Fabrication shops weld machine frames, tanks and housings of up to three tonnes. At present they turn this work with a crane, and weld much of it overhead. They need a tilting rotary welding positioner: the work is clamped on a level table, tilted until the seam lies flat, and turned under the torch.

The shops run the machine themselves and pay for its repairs. Wearing units should be standard, and either drive should come out without lifting off the table. If power fails, the load must stay where it is. Tilt is set by eye, in short jogs. The machine stands indoors among spatter and grinding dust, is bolted to a concrete floor, and is moved by crane. Hands must be kept out of the pinch points of its drives. It is a middle-priced product.

| Need | Target or limit |
|---|---|
| Payload | 3000 kg, its centre up to 250 mm off the table's axis and 300 mm above the face |
| Table | 1400 mm across |
| Clamping | the shops' M20 bolts and rhombus nuts for 22 mm slots, on bolt circles of 700 to 1100 mm |
| Tilt | level to upright (90°) in 45 s or less |
| Rotation | endless both ways, stepless from 0.06 to 0.45 r/min |
| Face height, level | 1250 mm or less |
| Table edge above floor, upright | 200 mm or more |
| Passage for a purge hose | 60 mm or more, through the table's centre |
| Floor space, with the table's sweep | 2000 x 1900 mm |
| Mass | 2200 kg or less |
| Welding return | 600 A at 35 % duty, through no bearing |
| Supply | 380 V, three-phase, 50 Hz, 16 A; drives 3.7 kW in all |
| Volume | 120 a year |

The designer's answer:

**Where the moment comes from**

Everything follows from how far the load's centre lies from the tilt axis. I want the table's face as close to that axis as the bearing below it allows. My stack of deck, bearing, hub and faceplate puts the face 183 mm above the axis, so the load's centre is 483 mm up and 250 mm aside. The worst arm is √(483² + 250²) = 544 mm, reached at about 63° of tilt, and the payload's moment is 29.4 kN x 0.544 = 16.0 kN m. With the table's own weight, friction and starting I allow 17.3 kN m, an estimate still to be tested.

For rotation the worst case is an upright table: 29.4 kN x 0.25 = 7.4 kN m, or about 7.7 with friction.

The axis height is boxed in. A 700 mm table radius and 200 mm of floor clearance ask for at least 900 mm, and the face limit allows 1067. I take 930.

**Two walls, two toothed sectors**

A single column with an overhung cradle would leave the front open. But the payload, table and cradle weigh about 38 kN together, and at 715 mm from the wall they would load one bearing pair with 27 kN m before any offset. I put a 20 mm wall on each side instead, with 1410 mm between them and a trunnion in each. The walls stand on 100 x 150 x 8 box rails. The load's centre never gets more than 544 mm ahead of the axis, and the front foot pads reach 685, so the payload stays inside the feet.

To turn the cradle, a reducer straight on a trunnion would need 17.3 kN m of output. Half of a 188-tooth wheel as a sector, with a 31-tooth pinion, cuts that to 17.3 x 31/188/0.96 = 3.0 kN m, which a 4 kN m shaft-mounted worm reducer gives. One sector would carry 46 kN at its 376 mm pitch radius. With one at each end of the cradle, each takes 23 kN. At module 4 and 60 mm of face the nominal flank pressure is 473 x √(23 000/(60 x 124) x 7.06/6.06) = 900 MPa, and about 1050 with an allowance for uneven contact. A single sector would have √2 times as much. Rims and pinions are 42CrMo4 with induction-hardened teeth.

Both pinions sit on one 80 mm C45 cross shaft, with the reducer in the middle, so that both halves twist alike. Each pillow block sees 24.5 kN from the teeth and at most half of the torque rod's 19 kN. With the reducer's weight that is under 36 kN, of 53 static. The pinions mesh 42° below the horizontal behind the axis, where the half-round sectors cover them through the whole stroke.

The 2.2 kW brake motor gives 14.7 N m x 3639 x 0.85 x 0.45 x 0.96, about 19.5 kN m, against the 17.3 needed. The worm locks itself, and the spring brake stops the motor. Jogging by eye needs only one speed, so two interlocked contactors do instead of an inverter.

A welded frame and cradle won't line up like machined castings. Spherical plain bearings of 70 mm bore take up the error. The heavier side gets 20 kN of payload, 4 of dead weight and 24.5 from the teeth, 49 kN at most, of 315. The trunnion's root lies 140 mm from the bearing's middle. If the 8 mm fillet round the 116 mm collar worked alone, it would see about 115 MPa; the groove weld at the stub shares this. Their fatigue life must be worked out before release.

**A thin table on a ring**

A central spindle needs depth for its two bearings. Another 100 mm under the face would raise the payload's tilt moment from 16.0 to 18.7 kN m. A four-point slewing ring is only 70 mm high, has its gear on the outside and leaves the centre open for the purge hose.

A plain 50 mm faceplate would weigh about 600 kg. I use 25 mm, about 300 kg before cutting, with a hoop, six ribs and six channels welded behind. The channels floor the 22 mm slots. At 120 a year nothing here pays for a die; plates are laser- or plasma-cut and welded, and machined where a fit asks for it.

The rotation drive is a 1.5 kW motor on an inverter, with a planetary and worm reducer of 540:1 and an 18-tooth pinion on the ring's 94 teeth. The pinion needs 7700 x 18/94/0.96 = 1540 N m, and the reducer bears 1700. A needle bearing just under the teeth takes the side load: 29 kN on the teeth, levered about the reducer's middle, makes 29 x 172/117, about 43 kN of 150.

Endless rotation rules out a cable to the table. Two 40 mm copper-graphite brushes press on the hub plate's bare underside: 600 A over 25 cm² is 24 A/cm². A 120 mm² cable goes on to a socket in the rear wall. At 35 % duty it carries 600 x √0.35 = 355 A on average heating. It and the rotation motor's cable hang in free loops between frame and cradle.

**Ends of the stroke**

Bars on the sectors' straight edges push two roller switches. If a switch fails, the cradle's sides meet steel horns 1.5° past either end. I have no torque limiter, so the motor pushes until its overload relay trips. I estimate up to 134 kN on a horn. That can overload the pillow blocks, which hold the load, so a second switch at each end must drop the main contactor and the brake before the horn is reached; driving back off will then take a key switch. The cradle covers those 1.5° in 0.6 s, so the switches' places, trip points and wiring have still to be worked out. None of the changes I ask for here and below is in the model yet, and its release must wait for them all.

**Getting it together and apart**

The trunnions are welded to the cradle, so they can't be pushed in from outside. Each wall therefore has an 84 mm throat, open to the front and top. The cradle is lowered in with its 70 mm journals, then bearings and housings slide on and close the throats.

The cross shaft, reducer, motor, pillow blocks and pinions go in as one set behind the sectors. Slotted shims lay the shaft parallel, and jack screws set the backlash. The set comes out the same way with the cradle in place. The rotation drive, its pad and its pinion drop out downward as one unit. In both cases the axis must be propped first, because nothing else holds it. A warning plate calls for the prop at each drive: one on the rear cap, over the tilt drive, and one under the deck, beside the rotation drive's screws. A prop can still slip or be forgotten, so each axis must also get a locking pin that bears the full load with the drive out; the pins' size and their seats in frame, cradle and table have still to be worked out. Pinion hoods come off with a few screws. The cabinet hangs on the rear wall, away from the arc.

**Check against the brief**

- Payload: drives sized for it, 19.5 kN m against 17.3 in tilt and 8.0 against 7.7 in rotation. To be tested, as the efficiencies are estimates. The stresses in walls, cradle and faceplate still lack a sum.
- Table: met, 1400 mm.
- Clamping: met; 22 mm slots, and bolt circles from 624 to 1256 mm for the 700 to 1100 asked.
- Tilt: met; 90° in 38 s, of 45 allowed, at 1430/3639 = 0.39 r/min.
- Rotation: speed met; endless, 0.05 to 0.50 r/min at 5 to 50 Hz, for 0.06 to 0.45. The motor cools itself with its own fan, so its heating at the slow end is to be tested.
- Face height: met, 1113 mm of 1250.
- Floor clearance: met, 230 mm upright and 225 at the hard stop, for 200.
- Purge passage: met, 70 mm through table and deck, for 60. The rotation motor's terminal box stands partly under it, 64 mm below the deck, so the hose has to come in from the side.
- Floor space: met, 1725 x 1630 mm of 2000 x 1900, from the cabinet's door screws to the table's sweep and across the anchor pads.
- Mass: about 1900 kg of 2200 by estimate; to be weighed.
- Welding return: its own path passes no bearing, but the table isn't insulated from the frame, so stray current is to be tested, as is heating; if any reaches the slewing ring, that needs insulating.
- Supply: met; 2.2 + 1.5 = 3.7 kW, and the motors draw 8.5 A together, of 16.
- Holding without power: self-locking worms on both axes, and a brake on tilt; to be tested.
- Guarding: all three meshes are fenced; to be tried with a test finger. The cradle's sides close to 6 mm from the horns, and those gaps need guards too.
- Spatter and dust: not shown. Bearings are sealed and the cabinet's vents filtered, but the gear teeth lie open outside their guards and need covers or wipers.
- Floor and crane: six pads take M16 anchors and four lugs the slings, but the loads on both, and slings that clear the table, remain to be settled.
- Repairs: missed, as not every wearing unit is standard. Both drives come out with the table on, the tilt drive with the table upright. Motors, reducers, bearings and brushes are bought units, but the tilt gears and the rotation pinion are special, and the slewing ring is drilled to order. Deck, hub plate and faceplate must take a stock ring's holes and grease points instead, with the bolts worked out anew and room in the hub plate for their heads, which such a ring doesn't sink. Will the buyer accept gears made to drawing?
- Volume: suits the processes. Price: not costed; bought units, material and hours have yet to be added up.

These weak spots stay open. Rotation has only 4 % in hand; if the test asks for more, it needs a larger reducer. Its flanks see about 1160 MPa nominal, so the ring must be ordered with hardened teeth and their life calculated, and its supplier must confirm the ring for 13.4 kN m of tipping moment. The two gears leave 0.6 mm of play, which lets an offset load drop 1.3 mm at 600 mm radius as it passes over the top; if that spoils a weld, the drive pad needs an adjustable seat. Neither axis has an encoder, so angles can't be recalled. After a run into a hard stop the pillow blocks must be inspected.

design.py (build123d, millimetres) builds the pieces and their assembly, and ends with product, the parts list, where each made piece names the folder of its shop programs. Its other words: bodies: what moves as one, the first standing still; joins: how the copies of a body hold; joints: a tree, each at 0 in the pose drawn; couples: gears, screws, belts and cables; followers: pushed along until they touch; cables: drawn only; order: each copy with the way it comes from, and how far; show: about six seconds of the product at work; carries: the load of its use; yearly: how many are made in a year; spec: the ratings, loads, sizes and flows of such a product; drives: what moves each axis; tools: tool points with their payload; unit: two parts of one bought reducer or screw. Part 1 of 4:

FILE: design.py
"""Tilting rotary welding positioner, 3 t: welded frame, tilting cradle with two gear sectors, 1400 mm slotted faceplate."""

from collections import namedtuple
from functools import cache
from math import acos, cos, degrees, hypot, atan2, pi, radians, sin, sqrt, tan

from build123d import *


# ---- Axes. The tilt axis lies along y at x = 0; in the cradle, z is the table's axis, measured from the tilt axis.
AXIS_Z = 930
FACE_Z = 183  # table face above the tilt axis
TILT, TILT_MAX = 61, 90  # from level
SPIN = -3
SIDES = (-1, 1)
PAYLOAD, LOAD_OFFSET, LOAD_HEIGHT = 3000, 250, 300

# ---- Base
PAD_L, PAD_W, PAD_T = 180, 200, 20
PAD_X = (-720, -135, 595)
ANCHOR_D, ANCHOR_OUT = 18, 80  # one M16 anchor a pad, outboard of the rail
RAIL_W, RAIL_H, RAIL_WALL, RAIL_R = 100, 150, 8, 12
RAIL_Y, RAIL_X, RAIL_L = 715, -830, 1510
RAIL_Z, BASE_Z = PAD_T + RAIL_H / 2, PAD_T + RAIL_H
NOSE_CUT, NOSE_BEND = 50, 8
CAP_T, CAP_LAND = 6, 4
NOSE_DOWN, NOSE_UP = RAIL_H - NOSE_CUT - CAP_LAND, NOSE_CUT * sqrt(2) - CAP_T  # the nose cap's legs, from the inner corner
VENT_D = 6  # lets the air out while a hollow is welded shut
CROSS_W, CROSS_WALL, CROSS_L = 50, 8, 2 * RAIL_Y - RAIL_W
CROSS_X = (-780, -125)

# ---- Walls
WALL_T = 20
WALL_IN, WALL_OUT = RAIL_Y - WALL_T / 2, RAIL_Y + WALL_T / 2
STRIP_W, STRIP_T = 90, 20
REAR_X, FRONT_X = -815, -140  # outer faces of the upright strips
NOSE_R, SLOPE, KINK_R = 95, 58, 40
STRIP_GAP, STRIP_MITRE = 55, 35  # the strips stop short of the trunnion housing
TOP_STRIP_L = -REAR_X - STRIP_GAP
WALL_H = AXIS_Z + NOSE_R - STRIP_T - BASE_Z
THROAT_W, THROAT_ANGLE = 84, 45  # the trunnion comes in through this gap
PANEL_T, FRONT_H = 12, 350  # rear and front wall
REAR_WALL_X, FRONT_WALL_X = REAR_X + STRIP_T, FRONT_X - STRIP_T - PANEL_T
REAR_CAP_W, REAR_CAP_L = 70, 2 * RAIL_Y - STRIP_W
LUG_X, LUG_Z = (-715, -150), 880
LUG_T, LUG_R, LUG_OUT, LUG_DROP, LUG_HOLE = 20, 42, 45, 85, 32
WARNING_SIZE, WARNING_X = (60, 120, 1), -190  # plates that call for a prop: on the rear cap, and under the deck beside the rotation drive

# ---- Trunnion bearings, measured outward from the wall's outer face
HOUSING_D, HOUSING_T, HOUSING_SEAT, HOUSING_SPIGOT = 180, 30, 125, 30
HOUSING_PCD, HOUSING_SINK = 150, 9
HOUSING_ANGLES = range(45, 360, 45)  # from the throat
# Spherical plain bearings GE 70 ES-2RS (ISO 12240-1) swivel 6 degrees, and so take up what frame and cradle pull in welding.
# Each is shut in between the housing's shoulder and the shim on the trunnion's collar, so the pair locates the cradle both ways
BALL_BORE, BALL_D, BALL_L, BALL_SEAT, BALL_SEAT_L, BALL_GRIP = 70, 92, 49, 105, 40, 0.02
BALL_Z = BALL_SEAT_L / 2 - HOUSING_SPIGOT  # in the middle of the wall
GREASE_D, GREASE_GROOVE_W, GREASE_GROOVE_DEPTH = 5, 6, 1.5
PLUG_D, PLUG_T, BOSS_D, BOSS_H, PLUG_EDGE = 95, 10, 55, 14, 2
PLUG_SEAT, PLUG_FLANGE_T = 99, 5  # lies behind a lip of the housing, so that grease can't push the plug out
SHIM_D, SHIM_T = 90, 1  # DIN 988 rings, stacked to suit the welded frame's width
COLLAR_D, JOURNAL_L, STUB_D = 116, SHIM_T + BALL_L, 90  # journal and stub
COLLAR_WELD, STUB_BEVEL = 8, 10  # a fillet round the collar, and a groove weld round the stub
GREASE_Z = SHIM_T + BALL_L / 2  # the cross hole, from the trunnion's collar
GREASE_DEPTH = JOURNAL_L - GREASE_Z + GREASE_D
PRESS, SLIP, RUN = 0.08, 0.05, 0.1  # on the diameter
LEAD, ROOT_R = 1, 0.5  # lead-in chamfers; inside corners of hardened pieces

# ---- Cradle
CRADLE_W, CRADLE_Y, DECK_Z, CRADLE_BOTTOM = 490, 575, 69, -125
DECK_T, END_T, SIDE_T = 25, 25, 15
DECK_L, UNDER_Z = 2 * (CRADLE_Y - END_T), DECK_Z - DECK_T
SIDE_BOTTOM = -105  # the sides stop short of the ends and so clear the tilt reducer
SIDE_H = UNDER_Z - SIDE_BOTTOM
COLLAR_L = WALL_OUT + BALL_Z - BALL_L / 2 - SHIM_T - CRADLE_Y
RIB_Y, RIB_ARCH = (-295, 150), 60
DECK_HOLE = 100  # for purge gas hoses

# ---- Keyed seats, DIN 6885 A, and the hollow shafts that they go into
Seat = namedtuple("Seat", "d key_w key_h in_shaft in_hub hollow")
TILT_SEAT, TURN_SEAT = Seat(80, 22, 14, 9, 5.4, 110), Seat(60, 18, 11, 7, 4.4, 85)
HOLLOW_L, WHEEL_KEY_L = 190, 160

# ---- Tilt gearing. Each mesh carries 24.5 kN at rated load: 1050 MPa on the flanks and 450 at the roots, both wheels induction-hardened.
PRESSURE_ANGLE, HOB_CORNER = 20, 0.2
TILT_MODULE, SECTOR_TEETH, TILT_BACKLASH = 4, 188, 0.2
RIM_W, RIM_IN, WEB_T = 60, 320, 25
BAR_T, BAR_OUT = 12, 440
BAR_IN = COLLAR_D / 2 + COLLAR_WELD + 4  # web and bars clear the trunnion's weld
SECTOR_BOLTS = [(s * 145, drop) for s in SIDES for drop in (25, 95)]
SECTOR_DOWELS, DOWEL_D, DOWEL_GRIP = [(s * 105, 60) for s in SIDES], 20, 0.03
PINION_TEETH, PINION_W, PINION_HUB_D, PINION_HUB_L, PINION_Y = 31, 66, 110, 22, 572
SET_SCREW_Z = PINION_W + PINION_HUB_L / 2
MESH_ANGLE = 42  # the pinions lie so far below the horizontal, behind the axis
TILT_CENTRES = TILT_MODULE * (SECTOR_TEETH + PINION_TEETH) / 2
SHAFT_X, SHAFT_Z = -TILT_CENTRES * cos(radians(MESH_ANGLE)), AXIS_Z - TILT_CENTRES * sin(radians(MESH_ANGLE))
SHAFT_L, SHAFT_LEAD = 2 * (PINION_Y + PINION_W + PINION_HUB_L), 0.4
PINION_KEY_L, PINION_KEY_Y = 80, 614
SHAFT_KEYS = [(-PINION_KEY_Y, PINION_KEY_L), (0, WHEEL_KEY_L), (PINION_KEY_Y, PINION_KEY_L)]
HOOD_T, HOOD_R, HOOD_FRONT, HOOD_L, HOOD_FOOT, HOOD_SLOT = 2, 77, 59, 129, 27, 108  # guards round the pinions, 5 to 9 from the sectors
HOOD_PAD_SIZE, HOOD_SCREWS = (25, 90, 10), [(-HOOD_R - 15, s * 30) for s in SIDES]
HOOD_TAB = 5  # the sides reach so far past the foot, toward the wall
HOOD_FRONT_Z, CHEEK_W, CHEEK_LEG, CHEEK_SCREWS = 77, 160, 30, [(s * 34, 20) for s in SIDES]

# ---- The cross shaft's two pillow blocks UCP216: 33 kN each at rated load, of 53 static. The pinions butt on their inner rings
UCP_H, UCP_L, UCP_W, UCP_FOOT, UCP_BOLTS, UCP_SLOT, UCP_HUB_D, UCP_HUB_W = 88.9, 292, 78, 30, 232, (35, 25), 172, 54
UCP_SEAT, UCP_OUTER_W, UCP_INNER_D, UCP_LONG, UCP_SHORT, GRUB_D = 140, 33, 98, 49.3, 33.3, 12
UCP_Y = PINION_Y - UCP_LONG
UCP_GRUBS = [Pos(0, 0, UCP_LONG - GRUB_D) * Rot(0, 0, a) * Rot(0, 90, 0) for a in (30, 150)]
UCP_HOLES = [(s * UCP_BOLTS / 2, 0) for s in SIDES]
FOOT_SHIM_T, FOOT_SHIM_SLOT = 4, 28  # 2 to 6 thick, to lay the shaft parallel to the tilt axis; slotted, so the bolts stay in
SLEEVE_D, SLEEVE_BORE, SLEEVE_L = 90, 83, 393  # they centre the reducer, and lie loose so that a cable's loop isn't chafed

# ---- What carries them, measured from the cross shaft's axis
JACK_GAP, JACK_SIZE, JACK_Z, JACK_L = 50, (25, 50, 65), 17, 100  # a screw behind each foot sets the backlash and takes the teeth's thrust
BED_W, BED_T, BED_Y = 80, 25, 519
BED_FRONT, BED_REAR, BED_TOP = FRONT_WALL_X - SHAFT_X, -UCP_L / 2 - JACK_GAP, -UCP_H - FOOT_SHIM_T
BED_HOLES = [(x, UCP_Y - BED_Y) for x, y in UCP_HOLES]
BEARER_T, BEARER_TAIL, BEARER_WINDOW = 20, 260, 150
STOP_PLATE_T, STOP_HORN, STOP_HEEL, STOP_DROP, STOP_OVER = 25, 20, -90, 400, 1.5  # the cradle's sides meet the horns so many degrees past each end
STOP_ROOT_R = 120  # the horns' root sweeps back under the cross shaft

# ---- Worm reducers and motors; in a reducer z is the output's axis, and the worm lies along x below it
TILT_WORM, TILT_FIRST_WORM, TURN_WORM = 185, 100, 135  # centre distances
TILT_RATIOS, TURN_RATIOS = (10, 60), (9, 60)
CASE_W, CASE_WALL, CASE_ROOM, CASE_FACE = 170, 10, 110, 90
WORM_D, WORM_SHAFT_D, WORM_L, WORM_TUBE_D, WHEEL_W = 56, 40, 110, 104, 50
FIRST_X, FIRST_W, FIRST_WORM_D, FIRST_REACH = -215, 100, 40, 145
FIRST_WORM_AT = (FIRST_X, -TILT_WORM - TILT_FIRST_WORM)
# The tilt reducer rides on the middle of the cross shaft, so the pinions share alike. Its torque rod pushes with 19 kN at rated load,
# and leans so that this bends the shaft back against the overhung pinions: they slope by 0.01 to 0.03 over the teeth's width.
ROD_TOP, ROD_L, ROD_LEAN = Vector(-20, -290), 260, 28
ROD_FOOT = ROD_TOP + ROD_L * Vector(sin(radians(ROD_LEAN)), -cos(radians(ROD_LEAN)))
ROD_D, ROD_EYE_D, ROD_EYE_W, ROD_BUSH_D, ROD_BUSH_L, ROD_HOLE = 30, 56, 40, 30, 50, 16.5
EAR_T, EAR_R, EAR_FOOT, EAR_GAP = 15, 30, 100, ROD_BUSH_L + 0.1
ROD_LUG_L = CROSS_X[1] - CROSS_W - SHAFT_X - ROD_FOOT.X  # from the front cross beam
PLANET_CASE_D, PLANET_REACH, SUN_D, PLANET_D = 100, 262, 10, 34
MOUNT_PCD, MOUNT_SPIGOT, MOUNT_SCREWS, MOUNT_DEPTH = 215, 180, 6, 28
MOTOR_FLANGE_T, INPUT_COLLAR_D, INPUT_COLLAR_W, INPUT_COLLAR_Z = 12, 68, 15, 25
Motor = namedtuple("Motor", "flange lip bolts spigot shaft stub body length box_top box brake")  # IEC 60072, B14
TILT_MOTOR = Motor(160, 15, 130, 110, 28, 60, 196, 382, 150, 105, 70)
TURN_MOTOR = Motor(140, 14, 115, 95, 24, 50, 174, 283, 134, 98, 0)
MOTOR_KEY_W, MOTOR_KEY_UP, MOTOR_GLAND_L = 8, 3, 22

# ---- Slewing ring 011.25.450 (JB/T 2300), drilled to order for the faceplate's 12 bolts, and its pinion
RING_D, RING_BORE, RING_RACE, RING_H, RING_STEP, RING_BALL = 543, 357, 450, 70, 10, 25
TABLE_PCD, DECK_PCD, RING_BOLTS = 507, 393, 12
RING_THREAD = 36
TURN_MODULE, RING_TEETH, TURN_TEETH, TURN_BACKLASH, RING_GEAR_W = 6, 94, 18, 0.3, 50
SEAT_DEPTH, SEAT_W = 3, 50
RING_Z = DECK_Z - SEAT_DEPTH
TURN_Y = TURN_MODULE * (RING_TEETH + TURN_TEETH) / 2
RING_PORT_ANGLES, RING_PORT_Z = (180, 270), 18  # grease comes up through the deck and goes in under the balls
# Reducer, pad and pinion are one unit, screwed on from below: the pinion passes through the hole of the pad's hub.
DRIVE_PAD_D, DRIVE_PAD_T, DRIVE_PAD_HUB, DRIVE_PAD_RECESS, DRIVE_PAD_NECK, DRIVE_PAD_H = 294, 25, 125, 6, 80, 53
DRIVE_PAD_PCD, DRIVE_PAD_ANGLES = 274, [67.5 + 45 * k for k in range(6)]  # none lies over the worm
TURN_JOURNAL_D, NEEDLE_SEAT, NEEDLE_L, NEEDLE_PLAY, SEAL_L = 70, 85, 35, 0.04, 8  # needle bearing NK 70/35; seal DIN 3760
TURN_CASE_Z = UNDER_Z - DRIVE_PAD_T - CASE_FACE
TURN_SHOULDER_Z = TURN_CASE_Z + HOLLOW_L / 2
TURN_JOURNAL_L, TURN_PINION_W, TURN_SEAT_L = 50, 52, HOLLOW_L - 2
END_PLATE_D, END_PLATE_T, END_THREAD, END_DRILL = 80, 10, 36, 44
GUARD_T, GUARD_W, GUARD_FOOT, GUARD_FOOT_L, GUARD_GAP = 2, 150, 25, 70, 4  # the gap to the ring's teeth and to the rib cover
GUARD_H = RING_Z + RING_STEP + RING_GEAR_W - DECK_Z
GUARD_Y = TURN_Y + GUARD_W / 2  # its closed end
GUARD_L = round(GUARD_Y - sqrt((TURN_MODULE * (RING_TEETH + 2) / 2 + GUARD_GAP) ** 2 - (GUARD_W / 2 - GUARD_T) ** 2))
GUARD_SCREWS = [(s * (GUARD_W / 2 + 15), TURN_Y + 18) for s in SIDES]

# ---- Table
TABLE_D, TABLE_T, TABLE_EDGE = 1400, 25, 1.5
TABLE_SEAT_D, TABLE_SEAT_DEPTH = 584, 1  # faced behind for the hub plate
SLOTS, SLOT_W, SLOT_IN, SLOT_OUT, SLOT_END_D = 6, 22, 312, 628, 28  # 22 mm slots as DIN 650, for M20 rhombus nuts and bolts that go in from the face
MARK_RADII, MARK_R, MARK_DEPTH = (200, 300, 400, 500, 600), 6, 0.2  # centring rings, shallow and round-bottomed
RECESS_D, RECESS_DEPTH, CENTRE_HOLE = 195, 12, 70
BACK_RING_D, BACK_RING_T, BACK_RING_H = 1360, 20, 25
TEE_W, TEE_H, TEE_WALL, TEE_IN = 50, 25, 5, 294  # channels, 40 inside as DIN 650, floor the slots from end to end
FACE_RIB_W, FACE_RIB_L = 40, 365  # between the slots, and as long as the channels
COVER_D, COVER_BORE, COVER_T = 880, 600, 3  # a smooth ring under ribs and channels, where they pass the pinion's guard
HUB_D, HUB_T, CENTRE_FLANGE_D, CENTRE_FLANGE_T = 580, 26, 210, 8
HUB_Z = FACE_Z - TABLE_T + TABLE_SEAT_DEPTH - HUB_T
CENTRE_H = FACE_Z - RECESS_DEPTH - HUB_Z

# ---- Welding return, under the deck
BRUSH_X, BRUSH_Y = -120, (-70, 70)
BRUSH_D, BRUSH_L, HOLDER_D, HOLDER_H, HOLDER_HOLE, HOLDER_FLANGE_T, HOLDER_SCREWS = 40, 45, 48, 100, 56, 5, 68
EARTH_PAD_SIZE, EARTH_PAD_T, EARTH_PAD_X, EARTH_PAD_SCREWS = (110, 230), 12, -105, [(-65, s * 90) for s in SIDES]
EARTH_STRIP_SIZE, EARTH_STRIP_T, STRIP_SCREWS = (70, 230), 10, [(BRUSH_X - 24, s * 24) for s in SIDES]
EARTH_Z = UNDER_Z - EARTH_PAD_T - EARTH_STRIP_T
BRUSH_TOP = HUB_Z - EARTH_Z  # where the brush meets the hub plate, above the holder's flange
LUG_PALM, LUG_PALM_T, LUG_BARREL, LUG_REACH = 28, 5, 22, 55
SOCKET_AT, SOCKET_D, SOCKET_SCREWS = (-330, 560), 32, 56
SOCKET_REACH, SOCKET_FLANGE_T = 25, 5

# ---- Limit switches. A switch's origin lies on its seat, under the roller at rest; it points along x.
# They open after 20 degrees. At the end of tilt the bar has pushed the roller 12.2, which is 22.5 degrees; at the hard stop the lever has swung 40 of its 70.
SWITCH_ANGLE, ROLLER_D, ROLLER_W, ROLLER_PUSH = 45, 18, 7, 12.2
UPRIGHT_SWITCH = Vector(ROLLER_PUSH - ROLLER_D / 2, -655, 503)
LEVEL_SWITCH = Vector(-427, -665, AXIS_Z + ROLLER_PUSH - ROLLER_D / 2)
SWITCH_L, SWITCH_W, SWITCH_H, SWITCH_NOSE, LEVER_L, LEVER_SWING = 92, 28, 25, -26, 38, 70
SWITCH_TAIL = SWITCH_NOSE - SWITCH_L - 14
LEVER_Z, LEVER_T = SWITCH_H + 8, 3
SWITCH_SCREWS = [(-80, -9), (-110, 9)]
ARM_LEG, ARM_WALL, ARM_TIP, ARM_EDGE = 60, 6, -67, 22
ARM_ROOT = (FRONT_X - STRIP_T - UPRIGHT_SWITCH.X) / cos(radians(SWITCH_ANGLE)) + ARM_EDGE * tan(radians(SWITCH_ANGLE))
BRACKET_LEG, BRACKET_WALL, BRACKET_L, BRACKET_EDGE = WALL_IN + LEVEL_SWITCH.Y, 6, 70, 22
BRACKET_X = sum(x for x, y in SWITCH_SCREWS) / 2
BRACKET_SCREWS = [(x - BRACKET_X, BRACKET_EDGE - y) for x, y in SWITCH_SCREWS]

# ---- Cables
MOTOR_CABLE, EARTH_CABLE, SWITCH_CABLE, WIRE = 12, 20, 8, 5
GLAND_Z, GLAND_Y, GLAND_H = 500, (-75, -35, 5, 45), 27
GLAND_HOLE, GLAND_WINDOW = 20.2, (170, 50)  # the glands seal on the cabinet's back, and stand in a window of the rear wall
CLIP_W, CLIP_BAND, CLIP_LEG = 12, 2.3, 2
Clip = namedtuple("Clip", "cable x y turn")  # where the cable lies on its plate
RIB_CLIPS = [Clip(MOTOR_CABLE, -55, SIDE_BOTTOM + 12, 0), Clip(EARTH_CABLE, -100, SIDE_BOTTOM + 12, 180)]
REAR_CLIPS = [Clip(MOTOR_CABLE, -250, 700, 0), Clip(EARTH_CABLE, SOCKET_AT[0], 700, 180), Clip(SWITCH_CABLE, -420, 490, 90), Clip(SWITCH_CABLE, -360, 430, 90)]
FRONT_CLIPS = [Clip(SWITCH_CABLE, -440, 480, 0)]

# ---- Cabinet on the rear wall, its z pointing away from it
CABINET_W, CABINET_H, CABINET_D, CABINET_T, CABINET_RIM, DOOR_D = 400, 500, 182, 1.5, 15, 18
CABINET_Z = 710
HINGE_AT, HINGE_D, HINGE_L, HINGE_PIN = [(-CABINET_W / 2 - 5.5, s * 170, CABINET_D) for s in SIDES], 10, 30, 20
DOOR_SCREWS, DOOR_NUT_H = [(CABINET_W / 2 - 13, s * 225) for s in SIDES], 8
CABINET_BOLTS = [(s * 120, y) for s in SIDES for y in (210, -150)]
BOARD_W, BOARD_H, BOARD_T, BOARD_Y, SPACER_L = 330, 400, 4, 28, 10
BOARD_Z = CABINET_T + SPACER_L + BOARD_T
EARTH_STUD, FRAME_EARTH, DOOR_EARTH, EARTH_TAG_L, EARTH_TAG_T = (150, -62), (150, -215), (-165, -60), 22, 1
DOOR_EARTH_Z, DOOR_EARTH_THREAD = 3, 12
DIN_W, DIN_H, DIN_L, DIN_X, DIN_Y, DIN_SCREWS = 35, 7.5, 220, 50, (140, 10, -115), 200  # EN 60715
INVERTER_SIZE, INVERTER_AT, INVERTER_SCREWS = (72, 150, 136), (-120, 95), [(0, s * 82) for s in SIDES]
TRANSFORMER_SIZE, TRANSFORMER_AT, TRANSFORMER_SCREWS = (84, 76, 90), (-110, -70), [(s * 30, s * 31) for s in SIDES]
FOOT_PLATE_T = 3
Device = namedtuple("Device", "x rail w h d")
BREAKER, FUSE, LOW_FUSE = Device(115, 0, 54, 80, 70), Device(68, 0, 36, 80, 70), Device(14, 0, 18, 80, 70)
PHASE_RELAY, SUPPLY = Device(36, 0, 22.5, 80, 85), Device(-17, 0, 40, 90, 95)
CONTACTORS, INTERLOCK = [Device(x, 1, 45, 77, 86) for x in (120, 72, 12)], Device(42, 1, 14.8, 70, 70)
OVERLOAD, TERMINALS = Device(-36, 1, 45, 70, 80), Device(27, 2, 161, 46, 42)
CONTROLS_Z, PANEL_HOLE = 140, 22.3  # IEC 60947-5-1, 22 mm
STOP_Y, ISOLATOR_Y, LAMP_Y, PLUG_Y, STOP_TRAVEL = 85, 0, -80, -160, 5
ISOLATOR_DEPTH, ISOLATOR_SCREWS = 50, [(i * 24, j * 24) for i in SIDES for j in SIDES]
VENT_CUT, VENT_FRAME, VENT_Z, FAN_Y, FILTER_Y = 92, 110, 115, -150, 180
INLET_X = 110
RIGHT_SIDE = Plane(origin=(CABINET_W / 2, 0, 0), x_dir=(0, 0, -1), z_dir=(1, 0, 0)).location
LEFT_SIDE = Plane(origin=(-CABINET_W / 2, 0, 0), x_dir=(0, 0, 1), z_dir=(-1, 0, 0)).location
STOP_AT, ISOLATOR_AT, LAMP_AT, PLUG_AT = (RIGHT_SIDE * Pos(-CONTROLS_Z, y) for y in (STOP_Y, ISOLATOR_Y, LAMP_Y, PLUG_Y))
FAN_AT, FILTER_AT = LEFT_SIDE * Pos(VENT_Z, FAN_Y), RIGHT_SIDE * Pos(-VENT_Z, FILTER_Y)
INLET_AT = Pos(INLET_X, -CABINET_H / 2, CONTROLS_Z) * Rot(90, 0, 0)
PENDANT_SIZE, PENDANT_AT, MAGNET_D, MAGNET_T, MAGNET_PITCH = (80, 220, 60), (460, 60), 32, 7, 140
MAINS_PLUG_D, MAINS_PLUG_Y = 66, 200  # IEC 60309

# ---- Fasteners: thread -> sizes
PITCH = {4: 0.7, 5: 0.8, 6: 1, 8: 1.25, 10: 1.5, 12: 1.75, 16: 2, 20: 2.5}
CLEAR = {4: 4.5, 5: 5.5, 6: 6.6, 8: 9, 10: 11, 12: 13.5, 16: 17.5}  # ISO 273
COUNTERBORE = {10: (18, HOUSING_SINK), 12: (20, 13), 16: (26, 17)}
SOCKET_HEAD = {4: (7, 3), 5: (8.5, 4), 6: (10, 5), 8: (13, 6), 10: (16, 8), 12: (18, 10), 16: (24, 14)}  # ISO 4762: head, key
HEX_HEAD = {10: (16, 6.4), 16: (24, 10), 20: (30, 12.5)}  # ISO 4017: flats, height
FLANGE_HEAD = {8: (13, 8.1, 18, 1.2), 10: (15, 9.2, 22.3, 1.5), 16: (21, 14.4, 35, 2.4)}  # DIN 6921: flats, height, flange, its edge
NUT = {5: (8, 4.7), 10: (16, 8.4), 16: (24, 14.8)}  # ISO 4032: flats, height
CLINCH_D, CLINCH_H, CLINCH_HOLE, CLINCH_SHANK = 8.7, 2, 6.4, 0.9  # self-clinching nut M5
WASHER_D, WASHER_HOLE, WASHER_T = 24, 8.4, 2  # ISO 7093, M8
FOOT_WASHER_D, FOOT_WASHER_HOLE, FOOT_WASHER_T = 37, 21, 3  # ISO 7089, M20
LOCK_WASHER_D, LOCK_WASHER_HOLE, LOCK_WASHER_T, LOCK_WASHER_TEETH = 10, 5.3, 0.6, 8  # DIN 6797 A, M5

UP = (Align.CENTER, Align.CENTER, Align.MIN)
DOWN = (Align.CENTER, Align.CENTER, Align.MAX)
CUT = Mode.SUBTRACT


# ================================================================ shared outlines

def spoke(r, angle):
    return Vector(r * cos(radians(angle)), r * sin(radians(angle)))


def circle_of(d, count, start=0):
    return [tuple(spoke(d / 2, start + 360 * k / count))[:2] for k in range(count)]


def rims(part, z, *diameters):
    """The round edges about the z axis at that height."""
    return [e for e in part.edges().filter_by(GeomType.CIRCLE) if (e.arc_center - Vector(0, 0, z)).length < 1e-4 and any(abs(2 * e.radius - d) < 1e-3 for d in diameters)]


def tip_diameter(module, teeth):
    return module * (teeth + 2)


@cache
def gear_outline(module, teeth, backlash):
    """Involute spur teeth with the root that a hob's rounded corner leaves; one tooth lies on the x axis."""
    alpha, pitch, corner = radians(PRESSURE_ANGLE), module * teeth / 2, HOB_CORNER * module
    tip, root, step = pitch + module, pitch - 1.25 * module, 360 / teeth
    deep = pitch - root - corner
    aside = (pi * module / 2 + backlash) / 2 - deep * tan(alpha) - corner / cos(alpha)
    flank = []  # radius, and angle from the tooth's middle
    for normal in map(radians, (90, 65, 45, 32, 25)):
        x, y = deep / tan(normal) + corner * cos(normal), pitch - deep - corner * sin(normal)
        flank.append((hypot(x, y), step / 2 - degrees(atan2(x, y) - (deep / tan(normal) - aside) / pitch)))
    for r in (pitch - 0.4 * module, pitch, pitch + module / 2, tip):
        roll = acos(pitch * cos(alpha) / r)
        flank.append((r, degrees((pi * module / 2 - backlash) / (2 * pitch) + tan(alpha) - alpha - tan(roll) + roll)))
    edges, foot, land = [], flank[0][1], flank[-1][1]
    for a in (k * step for k in range(teeth)):
        edges += [Edge.make_spline([spoke(r, a + s * half) for r, half in flank]) for s in SIDES]
        edges.append(Edge.make_three_point_arc(spoke(tip, a - land), spoke(tip, a), spoke(tip, a + land)))
        edges.append(Edge.make_three_point_arc(spoke(root, a + foot), spoke(root, a + step / 2), spoke(root, a + step - foot)))
    return Face(Wire(edges))


def mesh_turn(wheel_turn, toward_pinion, wheel_teeth, pinion_teeth):
    """The angle of a pinion's first tooth that lets it mesh with a wheel that is turned so."""
    lead = (wheel_turn - toward_pinion) % (360 / wheel_teeth)
    return toward_pinion + 180 - lead * wheel_teeth / pinion_teeth + 180 / pinion_teeth


def keyed_bore(d, w, depth):
    with BuildSketch() as bore:
        Circle(d / 2)
        RectangleRounded(d / 2 + depth, w, ROOT_R, align=(Align.MIN, Align.CENTER))
    return bore.sketch


def key_seat(seat, z):
    """The floor of a keyway in a shaft along z."""
    return Plane(origin=(seat.d / 2 - seat.in_shaft, 0, z), x_dir=(0, 0, 1), z_dir=(1, 0, 0))


def side_edge(x, tilt):
    """A point level with the lower edges of the cradle's sides at that tilt, seen from the cross shaft's axis."""
    return Vector(x, SIDE_BOTTOM).rotate(Axis.Z, -tilt) - Vector(SHAFT_X, SHAFT_Z - AXIS_Z)


def front_line(inset):
    """Foot, kink and upper end of a side wall's front edge, seen from the tilt axis."""
    touch = spoke(NOSE_R - inset, SLOPE - 90)
    x = FRONT_X - inset
    return Vector(x, BASE_Z - AXIS_Z), Vector(x, touch.Y + (x - touch.X) * tan(radians(SLOPE))), touch - spoke(STRIP_GAP, SLOPE)


def nearest(vertices, point):
    return vertices.sort_by_distance(point)[0]


def clip_screw(clip):
    return tuple(Vector(clip.x, clip.y) + spoke(clip.cable / 2 + 8, clip.turn))[:2]


HOUSING_SCREWS = [tuple(spoke(HOUSING_PCD / 2, a))[:2] for a in HOUSING_ANGLES]
WALL_SCREWS = [tuple(spoke(HOUSING_PCD / 2, a + THROAT_ANGLE))[:2] for a in HOUSING_ANGLES]
TABLE_BOLTS, DECK_BOLTS = circle_of(TABLE_PCD, RING_BOLTS), circle_of(DECK_PCD, RING_BOLTS, 180 / RING_BOLTS)
MOUNT_HOLES = circle_of(MOUNT_PCD, MOUNT_SCREWS)
DRIVE_PAD_HOLES = [tuple(spoke(DRIVE_PAD_PCD / 2, a))[:2] for a in DRIVE_PAD_ANGLES]
DECK_MOUNT_HOLES = [(x, y + TURN_Y) for x, y in DRIVE_PAD_HOLES]
RING_PORTS = [tuple(spoke(DECK_PCD / 2, a))[:2] for a in RING_PORT_ANGLES]
BRUSH_AT = [(BRUSH_X, y) for y in BRUSH_Y]
BRUSH_SCREWS = [(x, y + s * HOLDER_SCREWS / 2) for x, y in BRUSH_AT for s in SIDES]
WALL_BOLTS = [(-x, y + CABINET_Z) for x, y in CABINET_BOLTS]
BACK_GLANDS = [(-y, GLAND_Z - CABINET_Z) for y in GLAND_Y]
WALL_SOCKET_SCREWS = [(SOCKET_AT[0] + s * SOCKET_SCREWS / 2, SOCKET_AT[1]) for s in SIDES]
WALL_THREADS = [*WALL_SOCKET_SCREWS, *map(clip_screw, REAR_CLIPS), (-FRAME_EARTH[0], FRAME_EARTH[1] + CABINET_Z)]
RIB_SCREWS = [(-x, y) for x, y in map(clip_screw, RIB_CLIPS)]
RAIL_SCREWS = [(DIN_X + s * DIN_SCREWS / 2, y) for y in DIN_Y for s in SIDES]
GEAR_SCREWS = [(at[0] + x, at[1] + y) for at, screws in ((INVERTER_AT, INVERTER_SCREWS), (TRANSFORMER_AT, TRANSFORMER_SCREWS)) for x, y in screws]


# ================================================================ frame

def make_rail():
    with BuildPart() as rail:
        with BuildSketch(Plane.YZ):
            RectangleRounded(RAIL_W, RAIL_H, RAIL_R)
            RectangleRounded(RAIL_W - 2 * RAIL_WALL, RAIL_H - 2 * RAIL_WALL, RAIL_R - RAIL_WALL, mode=CUT)
        extrude(amount=RAIL_L)
        with BuildSketch(Plane.XZ) as side:
            Polygon((0, -RAIL_H), (RAIL_L, -RAIL_H), (RAIL_L, RAIL_H / 2 - NOSE_CUT), (RAIL_L - NOSE_CUT - RAIL_H / 2, RAIL_H), (0, RAIL_H), align=None)
            fillet(nearest(side.vertices(), (RAIL_L, RAIL_H / 2 - NOSE_CUT)), NOSE_BEND)
        extrude(amount=RAIL_W, both=True, mode=Mode.INTERSECT)
    return rail.part


def make_rail_nose():
    tip, corner = spoke(NOSE_UP, 135), Vector(CAP_T, CAP_T * tan(radians(22.5)))
    with BuildPart() as nose:
        with BuildSketch(Plane.XZ) as section:
            Polygon((0, -NOSE_DOWN), (CAP_T, -NOSE_DOWN), corner, tip + spoke(CAP_T, 45), tip, (0, 0), align=None)
            fillet(nearest(section.vertices(), (0, 0)), NOSE_BEND)
            fillet(nearest(section.vertices(), corner), NOSE_BEND + CAP_T)
        extrude(amount=RAIL_W / 2 - CAP_LAND, both=True)
    return nose.part


def make_rail_end():
    with BuildPart() as end:
        with BuildSketch():
            RectangleRounded(RAIL_W - 2 * CAP_LAND, RAIL_H - 2 * CAP_LAND, RAIL_R - CAP_LAND)
            Circle(VENT_D / 2, mode=CUT)
        extrude(amount=CAP_T)
    return end.part


def make_anchor_pad():
    with BuildPart() as pad:
        Box(PAD_L, PAD_W, PAD_T, align=UP)
        with Locations((0, ANCHOR_OUT)):
            Hole(ANCHOR_D / 2)
    return pad.part


def make_cross_channel():
    with BuildPart() as channel:
        with BuildSketch(Plane.YZ):
            Rectangle(RAIL_H, CROSS_W, align=(Align.CENTER, Align.MIN))
            with Locations((0, CROSS_WALL)):
                Rectangle(RAIL_H - 2 * CROSS_WALL, CROSS_W, align=(Align.CENTER, Align.MIN), mode=CUT)
        extrude(amount=CROSS_L / 2, both=True)
        with Locations(Pos(0, -RAIL_H / 2, CROSS_W / 2) * Rot(90, 0, 0)):
            Hole(VENT_D / 2, 2 * CROSS_WALL)
    return channel.part


def side_wall_outline(seat):
    foot, kink, end = front_line(STRIP_T)
    touch, top = spoke(NOSE_R, SLOPE - 90), NOSE_R - STRIP_T
    with BuildSketch() as outline:
        with BuildLine():
            Polyline((0, NOSE_R), (STRIP_T * tan(radians(STRIP_MITRE)) - STRIP_GAP, NOSE_R), (-STRIP_GAP, top), (REAR_WALL_X, top), (REAR_WALL_X, foot.Y), foot, kink, end, front_line(0)[2], touch)
            RadiusArc(touch, (0, NOSE_R), -NOSE_R)
        make_face()
        fillet(nearest(outline.vertices(), kink), KINK_R + STRIP_T)
        Circle(seat / 2, mode=CUT)
        with Locations(Rot(0, 0, THROAT_ANGLE)):
            Rectangle(2 * NOSE_R, THROAT_W, align=(Align.MIN, Align.CENTER), mode=CUT)
    return outline.sketch


def make_side_wall():
    with BuildPart() as wall:
        extrude(side_wall_outline(HOUSING_SEAT), WALL_T, dir=(0, 0, 1))
        with Locations(WALL_SCREWS):
            Hole(10 / 2)
    return wall.part


def make_top_strip():
    with BuildPart() as strip:
        with BuildSketch(Plane.XZ):
            Polygon((0, 0), (TOP_STRIP_L, 0), (TOP_STRIP_L + STRIP_T * tan(radians(STRIP_MITRE)), STRIP_T), (0, STRIP_T), align=None)
        extrude(amount=STRIP_W / 2, both=True)
    return strip.part


def make_rear_strip():
    with BuildPart() as strip:
        Box(STRIP_T, STRIP_W, WALL_H, align=UP)
    return strip.part


def make_front_strip():
    outer, inner = front_line(0), front_line(STRIP_T)
    with BuildPart() as strip:
        with BuildSketch() as section:
            Polygon(*outer, *reversed(inner), align=None)
            fillet(nearest(section.vertices(), outer[1]), KINK_R)
            fillet(nearest(section.vertices(), inner[1]), KINK_R + STRIP_T)
        extrude(amount=STRIP_W / 2, both=True)
    return strip.part


def make_rear_cap():
    with BuildPart() as cap:
        Box(REAR_CAP_W, REAR_CAP_L, STRIP_T, align=UP)
    return cap.part


def make_rear_wall():
    with BuildPart() as wall:
        with Locations((0, BASE_Z + WALL_H / 2)):
            Box(2 * WALL_IN, WALL_H, PANEL_T, align=UP)
        with Locations(WALL_BOLTS):
            Hole(CLEAR[10] / 2)
        with BuildSketch():
            with Locations((sum(GLAND_Y) / len(GLAND_Y), GLAND_Z)):
                SlotOverall(*GLAND_WINDOW)
        extrude(amount=PANEL_T, mode=CUT)
        with Locations(SOCKET_AT):
            Hole(SOCKET_D / 2 + 0.5)
        with Locations(WALL_THREADS):
            Hole(5 / 2)
    return wall.part


def make_front_wall():
    with BuildPart() as wall:
        with Locations((0, BASE_Z + FRONT_H / 2)):
            Box(2 * WALL_IN, FRONT_H, PANEL_T, align=UP)
        with Locations(*map(clip_screw, FRONT_CLIPS)):
            Hole(5 / 2)
    return wall.part


def make_lifting_lug():
    heel = Vector(-LUG_OUT, -LUG_DROP)
    touch = spoke(LUG_R, degrees(atan2(heel.Y, heel.X) + acos(LUG_R / heel.length)))
    with BuildPart() as lug:
        with BuildSketch():
            with BuildLine():
                Polyline((0, LUG_R), (-LUG_OUT, LUG_R), heel, touch)
                ThreePointArc(touch, (LUG_R, 0), (0, LUG_R))
            make_face()
            Circle(LUG_HOLE / 2, mode=CUT)
        extrude(amount=LUG_T, dir=(0, 0, 1))
    return lug.part


def make_bearing_plate():
    rear, foot, top = REAR_WALL_X + PANEL_T - SHAFT_X, BASE_Z - SHAFT_Z, BED_TOP - BED_T
    with BuildPart() as plate:
        with BuildSketch():
            Polygon((rear, foot), (BED_FRONT, foot), (BED_FRONT, top), (BED_REAR, top), (rear, foot + BEARER_TAIL), align=None)
            with Locations(FIRST_WORM_AT):
                Circle(BEARER_WINDOW / 2, mode=CUT)  # air for the tilt motor's fan
        extrude(amount=BEARER_T)
    return plate.part


def make_bearing_pad():
    with BuildPart() as pad:
        with Locations((BED_REAR, 0)):
            Box(BED_FRONT - BED_REAR, BED_W, BED_T, align=(Align.MIN, Align.CENTER, Align.CENTER))
        with Locations(BED_HOLES):
            Hole(20 / 2)
    return pad.part


def make_jack_block():
    """Its x is the jack screw's axis."""
    with BuildPart() as block:
        with Locations((0, 0, -JACK_Z - BED_T)):
            Box(*JACK_SIZE, align=(Align.MAX, Align.CENTER, Align.MIN))
        with Locations(Rot(0, 90, 0)):
            Hole(16 / 2)
    return block.part


def make_stop_plate():
    """Carries the bearing pad's inner edge. The two end faces of its horn are the hard stops behind the limit switches."""
    outer, inner = CRADLE_W / 2 + STOP_HORN, CRADLE_W / 2 - SIDE_T - STOP_HORN
    level, upright = [side_edge(-x, -STOP_OVER) for x in (inner, outer)], [side_edge(x, TILT_MAX + STOP_OVER) for x in (outer, inner)]
    wall_top = BASE_Z + FRONT_H - SHAFT_Z
    with BuildPart() as plate:
        with BuildSketch() as outline:
            Polygon((STOP_HEEL, BED_TOP), (STOP_HEEL, BED_TOP - 2 * BED_T), (BED_FRONT - 2 * STOP_HORN, -STOP_DROP), (BED_FRONT, -STOP_DROP), (BED_FRONT, wall_top),
                    *upright, *level, (level[1].X, BED_TOP), align=None)
            fillet(nearest(outline.vertices(), (level[1].X, BED_TOP)), STOP_ROOT_R)
        extrude(amount=STOP_PLATE_T)
    return plate.part


def make_rod_lug():
    """Its origin is the bolt's axis."""
    with BuildPart() as lug:
        with BuildSketch() as outline:
            Polygon((-EAR_R, -EAR_R), (ROD_LUG_L, EAR_R - EAR_FOOT), (ROD_LUG_L, EAR_R), (-EAR_R, EAR_R), align=None)
            fillet(outline.vertices().group_by(Axis.X)[0], EAR_R / 2)
        extrude(amount=EAR_T)
        Hole(ROD_HOLE / 2)
    return lug.part


def make_switch_arm():
    """Angle bar: one leg is the switch's seat, the other roofs it."""
    with BuildPart() as arm:
        with BuildSketch(Plane.YZ.offset(ARM_TIP)):
            with Locations((-ARM_EDGE, -ARM_WALL)):
                Rectangle(ARM_LEG, ARM_WALL, align=Align.MIN)
                Rectangle(ARM_WALL, ARM_LEG, align=Align.MIN)
        extrude(amount=2 * ARM_ROOT)
        split(bisect_by=Plane(origin=(ARM_ROOT, -ARM_EDGE, 0), z_dir=spoke(1, SWITCH_ANGLE)))
        with Locations(SWITCH_SCREWS):
            Hole(4 / 2)
    return arm.part


def make_switch_bracket():
    with BuildPart() as bracket:
        with BuildSketch(Plane.YZ):
            Rectangle(BRACKET_LEG, BRACKET_WALL, align=Align.MIN)
            Rectangle(BRACKET_WALL, BRACKET_LEG, align=Align.MIN)
        extrude(amount=BRACKET_L / 2, both=True)
        with Locations(BRACKET_SCREWS):
            Hole(4 / 2)
    return bracket.part


# ================================================================ trunnion bearings

def make_trunnion_housing():
    lip = HOUSING_T - PLUG_T + PLUG_FLANGE_T
    with BuildPart() as housing:
        Cylinder(HOUSING_D / 2, HOUSING_T, align=UP)
        Cylinder((HOUSING_SEAT - 2 * RUN) / 2, HOUSING_SPIGOT, align=DOWN)
        Hole(PLUG_D / 2)
        with Locations((0, 0, -HOUSING_SPIGOT)):
            Cylinder(PLUG_SEAT / 2, lip + HOUSING_SPIGOT, align=UP, mode=CUT)
            Cylinder((BALL_SEAT - BALL_GRIP) / 2, BALL_SEAT_L, align=UP, mode=CUT)
        chamfer(rims(housing, HOUSING_T, HOUSING_D, PLUG_D) + rims(housing, -HOUSING_SPIGOT, HOUSING_SEAT - 2 * RUN, BALL_SEAT - BALL_GRIP), LEAD)
        with Locations([(x, y, HOUSING_T) for x, y in HOUSING_SCREWS]):
            CounterBoreHole(CLEAR[10] / 2, COUNTERBORE[10][0] / 2, COUNTERBORE[10][1])
    return housing.part


def make_spherical_outer_ring():
    with BuildPart() as ring:
        Cylinder(BALL_SEAT / 2, BALL_SEAT_L)
        chamfer(ring.edges().filter_by(GeomType.CIRCLE), LEAD)
        Sphere((BALL_D + RUN) / 2, mode=CUT)
    return ring.part


def make_spherical_inner_ring():
    with BuildPart() as ring:
        Sphere(BALL_D / 2)
        Cylinder(BALL_D, BALL_L, mode=Mode.INTERSECT)
        Hole(BALL_BORE / 2)
        chamfer(rims(ring, -BALL_L / 2, BALL_BORE) + rims(ring, BALL_L / 2, BALL_BORE), LEAD)
        Cylinder(BALL_BORE / 2 + GREASE_GROOVE_DEPTH, GREASE_GROOVE_W, mode=CUT)
        with Locations(Rot(90, 0, 0)):
            Hole(GREASE_D / 2)
    return ring.part


def make_trunnion_plug():
    with BuildPart() as plug:
        Cylinder((PLUG_SEAT + PRESS) / 2, PLUG_FLANGE_T, align=UP)
        Cylinder((PLUG_D - RUN) / 2, PLUG_T, align=UP)
        Cylinder(BOSS_D / 2, PLUG_T + BOSS_H, align=UP)
        chamfer(rims(plug, PLUG_T, PLUG_D - RUN) + rims(plug, PLUG_T + BOSS_H, BOSS_D), PLUG_EDGE)
        chamfer(rims(plug, PLUG_FLANGE_T, PLUG_SEAT + PRESS), LEAD / 2)
        Hole(6 / 2)  # M6 for the grease nipple
    return plug.part


def make_trunnion():
    end, journal = COLLAR_L + JOURNAL_L, BALL_BORE + BALL_GRIP
    with BuildPart() as trunnion:
        Cylinder((STUB_D - SLIP) / 2, END_T, align=DOWN)
        Cylinder(COLLAR_D / 2, COLLAR_L, align=UP)
        Cylinder(journal / 2, end, align=UP)
        chamfer(rims(trunnion, end, journal) + rims(trunnion, COLLAR_L, COLLAR_D), LEAD)
        chamfer(rims(trunnion, -END_T, STUB_D - SLIP), STUB_BEVEL)
        with Locations((0, 0, end)):
            Hole(GREASE_D / 2, GREASE_DEPTH)
        with Locations(Pos(0, 0, COLLAR_L + GREASE_Z) * Rot(0, 90, 0)):
            Cylinder(GREASE_D / 2, BALL_BORE, align=UP, mode=CUT)
    return trunnion.part


# ================================================================ cradle and sectors

def make_deck():
    with BuildPart() as deck:
        Box(CRADLE_W, DECK_L, DECK_T, align=DOWN)
        with BuildSketch():  # seat of the slewing ring, centred by its bore
            Circle(RING_BORE / 2 + SEAT_W)
            Circle((RING_BORE - RUN) / 2, mode=CUT)
        extrude(amount=-SEAT_DEPTH, mode=CUT)
        Hole(DECK_HOLE / 2)
        with Locations(DECK_BOLTS):
            Hole(16 / 2)
        with Locations((0, TURN_Y)):
            Hole(DRIVE_PAD_HUB / 2)
        with Locations(DECK_MOUNT_HOLES):
            Hole(10 / 2)
        with Locations(RING_PORTS):
            Hole(6 / 2)
        with Locations(BRUSH_AT):
            Hole(HOLDER_HOLE / 2)
        with Locations(EARTH_PAD_SCREWS + GUARD_SCREWS):
            Hole(8 / 2)
    return deck.part


def make_cradle_end():
    """Its y points away from the table, as the sector's does."""
    with BuildPart() as end:
        with Locations((0, -(DECK_Z + CRADLE_BOTTOM) / 2)):
            Box(CRADLE_W, DECK_Z - CRADLE_BOTTOM, END_T, align=DOWN)
        Hole(STUB_D / 2)
        with Locations(SECTOR_BOLTS):
            Hole(16 / 2)
        with Locations(SECTOR_DOWELS):
            Hole((DOWEL_D - DOWEL_GRIP) / 2)
    return end.part


def make_cradle_side():
    with BuildPart() as side:
        Box(DECK_L, SIDE_H, SIDE_T, align=UP)
    return side.part


def make_cradle_rib():
    with BuildPart() as rib:
        with BuildSketch():
            with Locations((0, UNDER_Z - SIDE_H / 2)):
                Rectangle(CRADLE_W - 2 * SIDE_T, SIDE_H)
            with Locations((-TURN_WORM, TURN_CASE_Z - SIDE_H / 2)):
                SlotCenterToCenter(SIDE_H, 2 * RIB_ARCH, rotation=90, mode=CUT)  # arch over the gearmotor
        extrude(amount=SIDE_T)
        with Locations(RIB_SCREWS):
            Hole(5 / 2)
    return rib.part


def make_sector_rim():
    with BuildPart() as rim:
        with BuildSketch():
            add(gear_outline(TILT_MODULE, SECTOR_TEETH, TILT_BACKLASH))
            Circle(RIM_IN, mode=CUT)
            Rectangle(2 * BAR_OUT, BAR_OUT, align=(Align.CENTER, Align.MIN), mode=Mode.INTERSECT)
        extrude(amount=RIM_W, dir=(0, 0, 1))
    return rim.part


def make_sector_web():
    with BuildPart() as web:
        with BuildSketch():
            Circle(RIM_IN)
            Circle(BAR_IN, mode=CUT)
            Rectangle(2 * BAR_OUT, BAR_OUT, align=(Align.CENTER, Align.MIN), mode=Mode.INTERSECT)
        extrude(amount=WEB_T)
        with Locations(SECTOR_BOLTS):
            Hole(CLEAR[16] / 2)
        with Locations(SECTOR_DOWELS):
            Hole(DOWEL_D / 2)
    return web.part


def make_sector_bar():
    with BuildPart() as bar:
        Box(BAR_OUT - BAR_IN, BAR_T, RIM_W, align=(Align.CENTER, Align.MAX, Align.MIN))
    return bar.part


# ================================================================ tilt drive

def make_cross_shaft():
    with BuildPart() as shaft:
        Cylinder((TILT_SEAT.d - SLIP) / 2, SHAFT_L)
        chamfer(shaft.edges().filter_by(GeomType.CIRCLE), SHAFT_LEAD)
        for z, length in SHAFT_KEYS:
            with BuildSketch(key_seat(TILT_SEAT, z)):
                SlotOverall(length, TILT_SEAT.key_w)
            extrude(amount=TILT_SEAT.key_h, mode=CUT)
    return shaft.part


def make_tilt_pinion():
    top = PINION_W + PINION_HUB_L
    with BuildPart() as pinion:
        extrude(gear_outline(TILT_MODULE, PINION_TEETH, TILT_BACKLASH), PINION_W, dir=(0, 0, 1))
        Cylinder(PINION_HUB_D / 2, top, align=UP)
        fillet(rims(pinion, PINION_W, PINION_HUB_D), ROOT_R)
        Hole(TILT_SEAT.d / 2)
        chamfer(rims(pinion, top, PINION_HUB_D, TILT_SEAT.d) + rims(pinion, 0, TILT_SEAT.d), LEAD)
        extrude(keyed_bore(TILT_SEAT.d, TILT_SEAT.key_w, TILT_SEAT.in_hub), top, mode=CUT)
        with Locations(Pos(0, 0, SET_SCREW_Z) * Rot(0, 90, 0)):
            Cylinder(10 / 2, PINION_HUB_D, align=UP, mode=CUT)
    return pinion.part


def make_foot_shim():
    with BuildPart() as shim:
        with BuildSketch():
            Rectangle(UCP_L, UCP_W)
            with Locations([(x, -UCP_W / 2) for x, y in UCP_HOLES]):
                SlotCenterToCenter(UCP_W, FOOT_SHIM_SLOT, rotation=90, mode=CUT)
        extrude(amount=FOOT_SHIM_T / 2, both=True)
    return shim.part


def make_torque_rod():
    """Along y; each eye has a rubber bush round a steel sleeve."""
    eyes = [(0, 0), (0, ROD_L)]
    with BuildPart() as rod:
        with Locations(Rot(-90, 0, 0)):
            Cylinder(ROD_D / 2, ROD_L, align=UP)
        with Locations(eyes):
            Cylinder(ROD_EYE_D / 2, ROD_EYE_W)
            Cylinder(ROD_BUSH_D / 2, ROD_BUSH_L)
            Hole(ROD_HOLE / 2)
    return rod.part


def make_pinion_hood():
    """Open toward the sector, along x; its foot lies on the side wall's pad."""
    t, r = HOOD_T, HOOD_R - HOOD_T / 2
    with BuildPart() as hood:
        with BuildSketch(Plane.XY.offset(3 * t)):
            with BuildLine():
                FilletPolyline((HOOD_FRONT, -r), (-r, -r), (-r, r), (HOOD_FRONT, r), radius=1.5 * t)
            trace(line_width=t)
        extrude(amount=HOOD_L - 6 * t, dir=(0, 0, 1))
        with Locations([(HOOD_FRONT, s * r, 3 * t) for s in SIDES]):
            Box(HOOD_FRONT + HOOD_R - 3 * t, t, HOOD_L + HOOD_TAB - 3 * t, align=(Align.MAX, Align.CENTER, Align.MIN))
        with BuildSketch(Plane.XZ):
            with BuildLine():
                FilletPolyline((HOOD_FRONT, t / 2), (-r, t / 2), (-r, HOOD_L - t / 2), (-HOOD_R - HOOD_FOOT, HOOD_L - t / 2), radius=1.5 * t)
            trace(line_width=t)
        extrude(amount=HOOD_R - 3 * t, both=True)
        with BuildSketch():
            with Locations((HOOD_R / 2, 0)):
                SlotCenterToCenter(HOOD_R, HOOD_SLOT)
        extrude(amount=t, mode=CUT)
        with Locations(HOOD_SCREWS):
            Hole(CLEAR[6] / 2)
        with Locations([Pos(x, 0, z) * Rot(90, 0, 0) for x, z in CHEEK_SCREWS]):
            Hole(CLINCH_HOLE / 2)  # in both sides; the upper pair takes the nuts
    return hood.part

def make_hood_front():
    """Shuts the hood between sector and side wall. Like the hood's, its foot points along -x."""
    t = HOOD_T
    x = -HOOD_FRONT - 1.5 * t
    with BuildPart() as front:
        with BuildSketch(Plane.XZ):
            with BuildLine():
                FilletPolyline((x, HOOD_FRONT_Z), (x, HOOD_L - t / 2), (-HOOD_R - HOOD_FOOT, HOOD_L - t / 2), radius=1.5 * t)
            trace(line_width=t)
        extrude(amount=HOOD_R, both=True)
        with Locations(HOOD_SCREWS):
            Hole(CLEAR[6] / 2)
    return front.part


def make_hood_cheek():
    """Drops over the shaft from y, and covers the hood's slot and the inner side of the mesh."""
    t, edge = HOOD_T, HOOD_R - 3 * HOOD_T
    with BuildPart() as cheek:
        with BuildSketch(Plane.YZ):
            with BuildLine():
                FilletPolyline((edge, -t / 2), (HOOD_R + t / 2, -t / 2), (HOOD_R + t / 2, CHEEK_LEG), radius=1.5 * t)
            trace(line_width=t)
        extrude(amount=HOOD_FRONT, both=True)
        Box(CHEEK_W, 2 * edge, t, align=DOWN)
        with BuildSketch():
            with Locations((0, -HOOD_R / 2)):
                SlotCenterToCenter(HOOD_R, HOOD_SLOT, rotation=90)
        extrude(amount=-t, mode=CUT)
        with Locations([Pos(x, 0, z) * Rot(90, 0, 0) for x, z in CHEEK_SCREWS]):
            Hole(CLEAR[5] / 2)
    return cheek.part


def make_hood_pad():
    with BuildPart() as pad:
        with Locations((HOOD_SCREWS[0][0], 0)):
            Box(*HOOD_PAD_SIZE, align=UP)
        with Locations(HOOD_SCREWS):
            Hole(6 / 2)
    return pad.part


def make_bearing_housing():
    """The shaft lies along z, the foot toward -y."""
    sole = Plane.XZ.offset(UCP_H).reverse()
    with BuildPart() as housing:
        with BuildSketch(sole):
            RectangleRounded(UCP_L, UCP_W, UCP_W / 4)
            with Locations(UCP_HOLES):
                SlotOverall(*UCP_SLOT, mode=CUT)
        extrude(amount=UCP_FOOT)
        Cylinder(UCP_HUB_D / 2, UCP_HUB_W)
        Box(UCP_HUB_D, UCP_H - UCP_FOOT, UCP_HUB_W, align=(Align.CENTER, Align.MAX, Align.CENTER))
        with Locations(Rot(0, 0, 40) * Rot(-90, 0, 0)):
            Cylinder(3.5, UCP_HUB_D / 2 + 8, align=UP)  # grease nipple
        Sphere(UCP_SEAT / 2 + 0.05, mode=CUT)
    return housing.part


def make_bearing_outer_ring():
    with BuildPart() as ring:
        Sphere(UCP_SEAT / 2)
        Cylinder(UCP_SEAT, UCP_OUTER_W, mode=Mode.INTERSECT)
        Hole(UCP_INNER_D / 2 + 0.05)
    return ring.part


def make_bearing_inner_ring():
    with BuildPart() as ring:
        with Locations((0, 0, UCP_LONG)):
            Cylinder(UCP_INNER_D / 2, UCP_LONG + UCP_SHORT, align=DOWN)
        Hole(TILT_SEAT.d / 2)
        chamfer(ring.edges().filter_by(GeomType.CIRCLE), 0.6)
        with Locations(UCP_GRUBS):
            Cylinder(GRUB_D / 2, UCP_INNER_D, align=UP, mode=CUT)
    return ring.part


# ================================================================ bought reducers and motors

def wheel_radius(centres, worm=WORM_D):
    return centres - worm / 2 - 0.5


def case_radius(centres):
    return wheel_radius(centres) + 2 * CASE_WALL


def worm_axis(centres):
    """Along the main worm, away from the motor."""
    return Pos(0, -centres, 0) * Rot(0, 90, 0)


TILT_INPUT = Pos(*FIRST_WORM_AT, -FIRST_REACH)
TURN_INPUT = worm_axis(TURN_WORM) * Pos(0, 0, -PLANET_REACH)


def worm_case(centres):
    r, tube = case_radius(centres), centres + 75
    with BuildPart() as case:
        Cylinder(r, CASE_W)
        fillet(case.edges().filter_by(GeomType.CIRCLE), 3)
        Cylinder(r - 4, 2 * CASE_FACE)  # side covers
        with Locations((0, -centres / 2)):
            Box(tube - 20, centres, WORM_TUBE_D - 10)
        with Locations(worm_axis(centres)):
            Cylinder(WORM_TUBE_D / 2, tube)
            Cylinder(WORM_TUBE_D / 2 - 6, tube + 16)  # end covers
            with Locations([(0, 0, z) for z in range(-60, 61, 30)]):
                Cylinder(WORM_TUBE_D / 2 + 8, 6)  # cooling ribs
        with BuildSketch(Plane.XZ.offset(2 - r)):
            RegularPolygon(12, 6)  # oil filler
        extrude(amount=-8)
        Cylinder(r - CASE_WALL - 4, CASE_ROOM, mode=CUT)
        with Locations(worm_axis(centres)):
            Cylinder(WORM_D / 2 + 6, WORM_L + 20, mode=CUT)
    return case.part


def input_flange(motor, neck):
    with BuildPart() as flange:
        Cylinder(motor.flange / 2, MOTOR_FLANGE_T, align=UP)
        Cylinder(neck / 2, motor.stub + 10, align=UP)
        Hole(motor.spigot / 2 + SLIP / 2, 5)
        with Locations(circle_of(motor.bolts, 4, 45)):
            Hole(CLEAR[8] / 2)
    return flange.part


def make_tilt_reducer():
    """Two worm stages; the first sits on the rear end of the main worm. A fork under that worm takes the torque rod."""
    first = worm_axis(TILT_WORM) * Pos(0, 0, FIRST_X)
    r = wheel_radius(TILT_FIRST_WORM, FIRST_WORM_D)
    with BuildPart() as case:
        add(worm_case(TILT_WORM))
        with BuildSketch(*[Plane.XY.offset(z) for z in (EAR_GAP / 2, -EAR_GAP / 2 - EAR_T)]):
            with Locations(ROD_TOP):
                Circle(EAR_R)
                Polygon((-EAR_R, 0), (EAR_R, 0), *[(s * EAR_FOOT / 2, -ROD_TOP.Y - TILT_WORM - WORM_D / 2) for s in reversed(SIDES)], align=None)
                Circle(ROD_HOLE / 2, mode=CUT)
        extrude(amount=EAR_T)
        with Locations(first):
            Cylinder(r + 14, FIRST_W)
            Cylinder(WORM_TUBE_D / 2 - 8, -FIRST_X - WORM_L, align=UP)
        with Locations(TILT_INPUT):
            add(input_flange(TILT_MOTOR, 80))
            with Locations((0, 0, MOTOR_FLANGE_T)):
                Cylinder(36, FIRST_REACH + 60, align=UP)
            Cylinder(FIRST_WORM_D / 2 + 0.1, FIRST_REACH + 60, align=UP, mode=CUT)
            with Locations((0, 0, INPUT_COLLAR_Z)):
                Cylinder(INPUT_COLLAR_D / 2 + RUN, INPUT_COLLAR_W + 2 * RUN, mode=CUT)
        with Locations(first):
            Cylinder(r + 4, WHEEL_W, mode=CUT)
            Cylinder(WORM_SHAFT_D / 2 + 0.1, -FIRST_X + WORM_L, align=UP, mode=CUT)
        Hole(TILT_SEAT.hollow / 2 + 0.1)
    return case.part


def make_turn_reducer():
    """A planetary stage in line with the worm, and a B14 face round the output."""
    with BuildPart() as case:
        add(worm_case(TURN_WORM))
        Cylinder((MOUNT_SPIGOT - SLIP) / 2, CASE_FACE + 4, align=UP)
        Cylinder(case_radius(TURN_WORM) - CASE_WALL - 4, CASE_ROOM, mode=CUT)
        with Locations(TURN_INPUT):
            add(input_flange(TURN_MOTOR, 80))
            with Locations((0, 0, TURN_MOTOR.stub)):
                Cylinder(PLANET_CASE_D / 2, PLANET_REACH - TURN_MOTOR.stub - WORM_L, align=UP)
                with Locations((0, 0, 8)):
                    Cylinder(SUN_D / 2 + PLANET_D + 1, 40, align=UP, mode=CUT)
            Cylinder(WORM_SHAFT_D / 2 + 0.1, PLANET_REACH + WORM_L, align=UP, mode=CUT)
            with Locations((0, 0, INPUT_COLLAR_Z)):
                Cylinder(INPUT_COLLAR_D / 2 + RUN, INPUT_COLLAR_W + 2 * RUN, mode=CUT)
        with Locations([(y, x, CASE_FACE) for x, y in MOUNT_HOLES]):
            Hole(12 / 2, MOUNT_DEPTH)
        Hole(TURN_SEAT.hollow / 2 + 0.1)
    return case.part
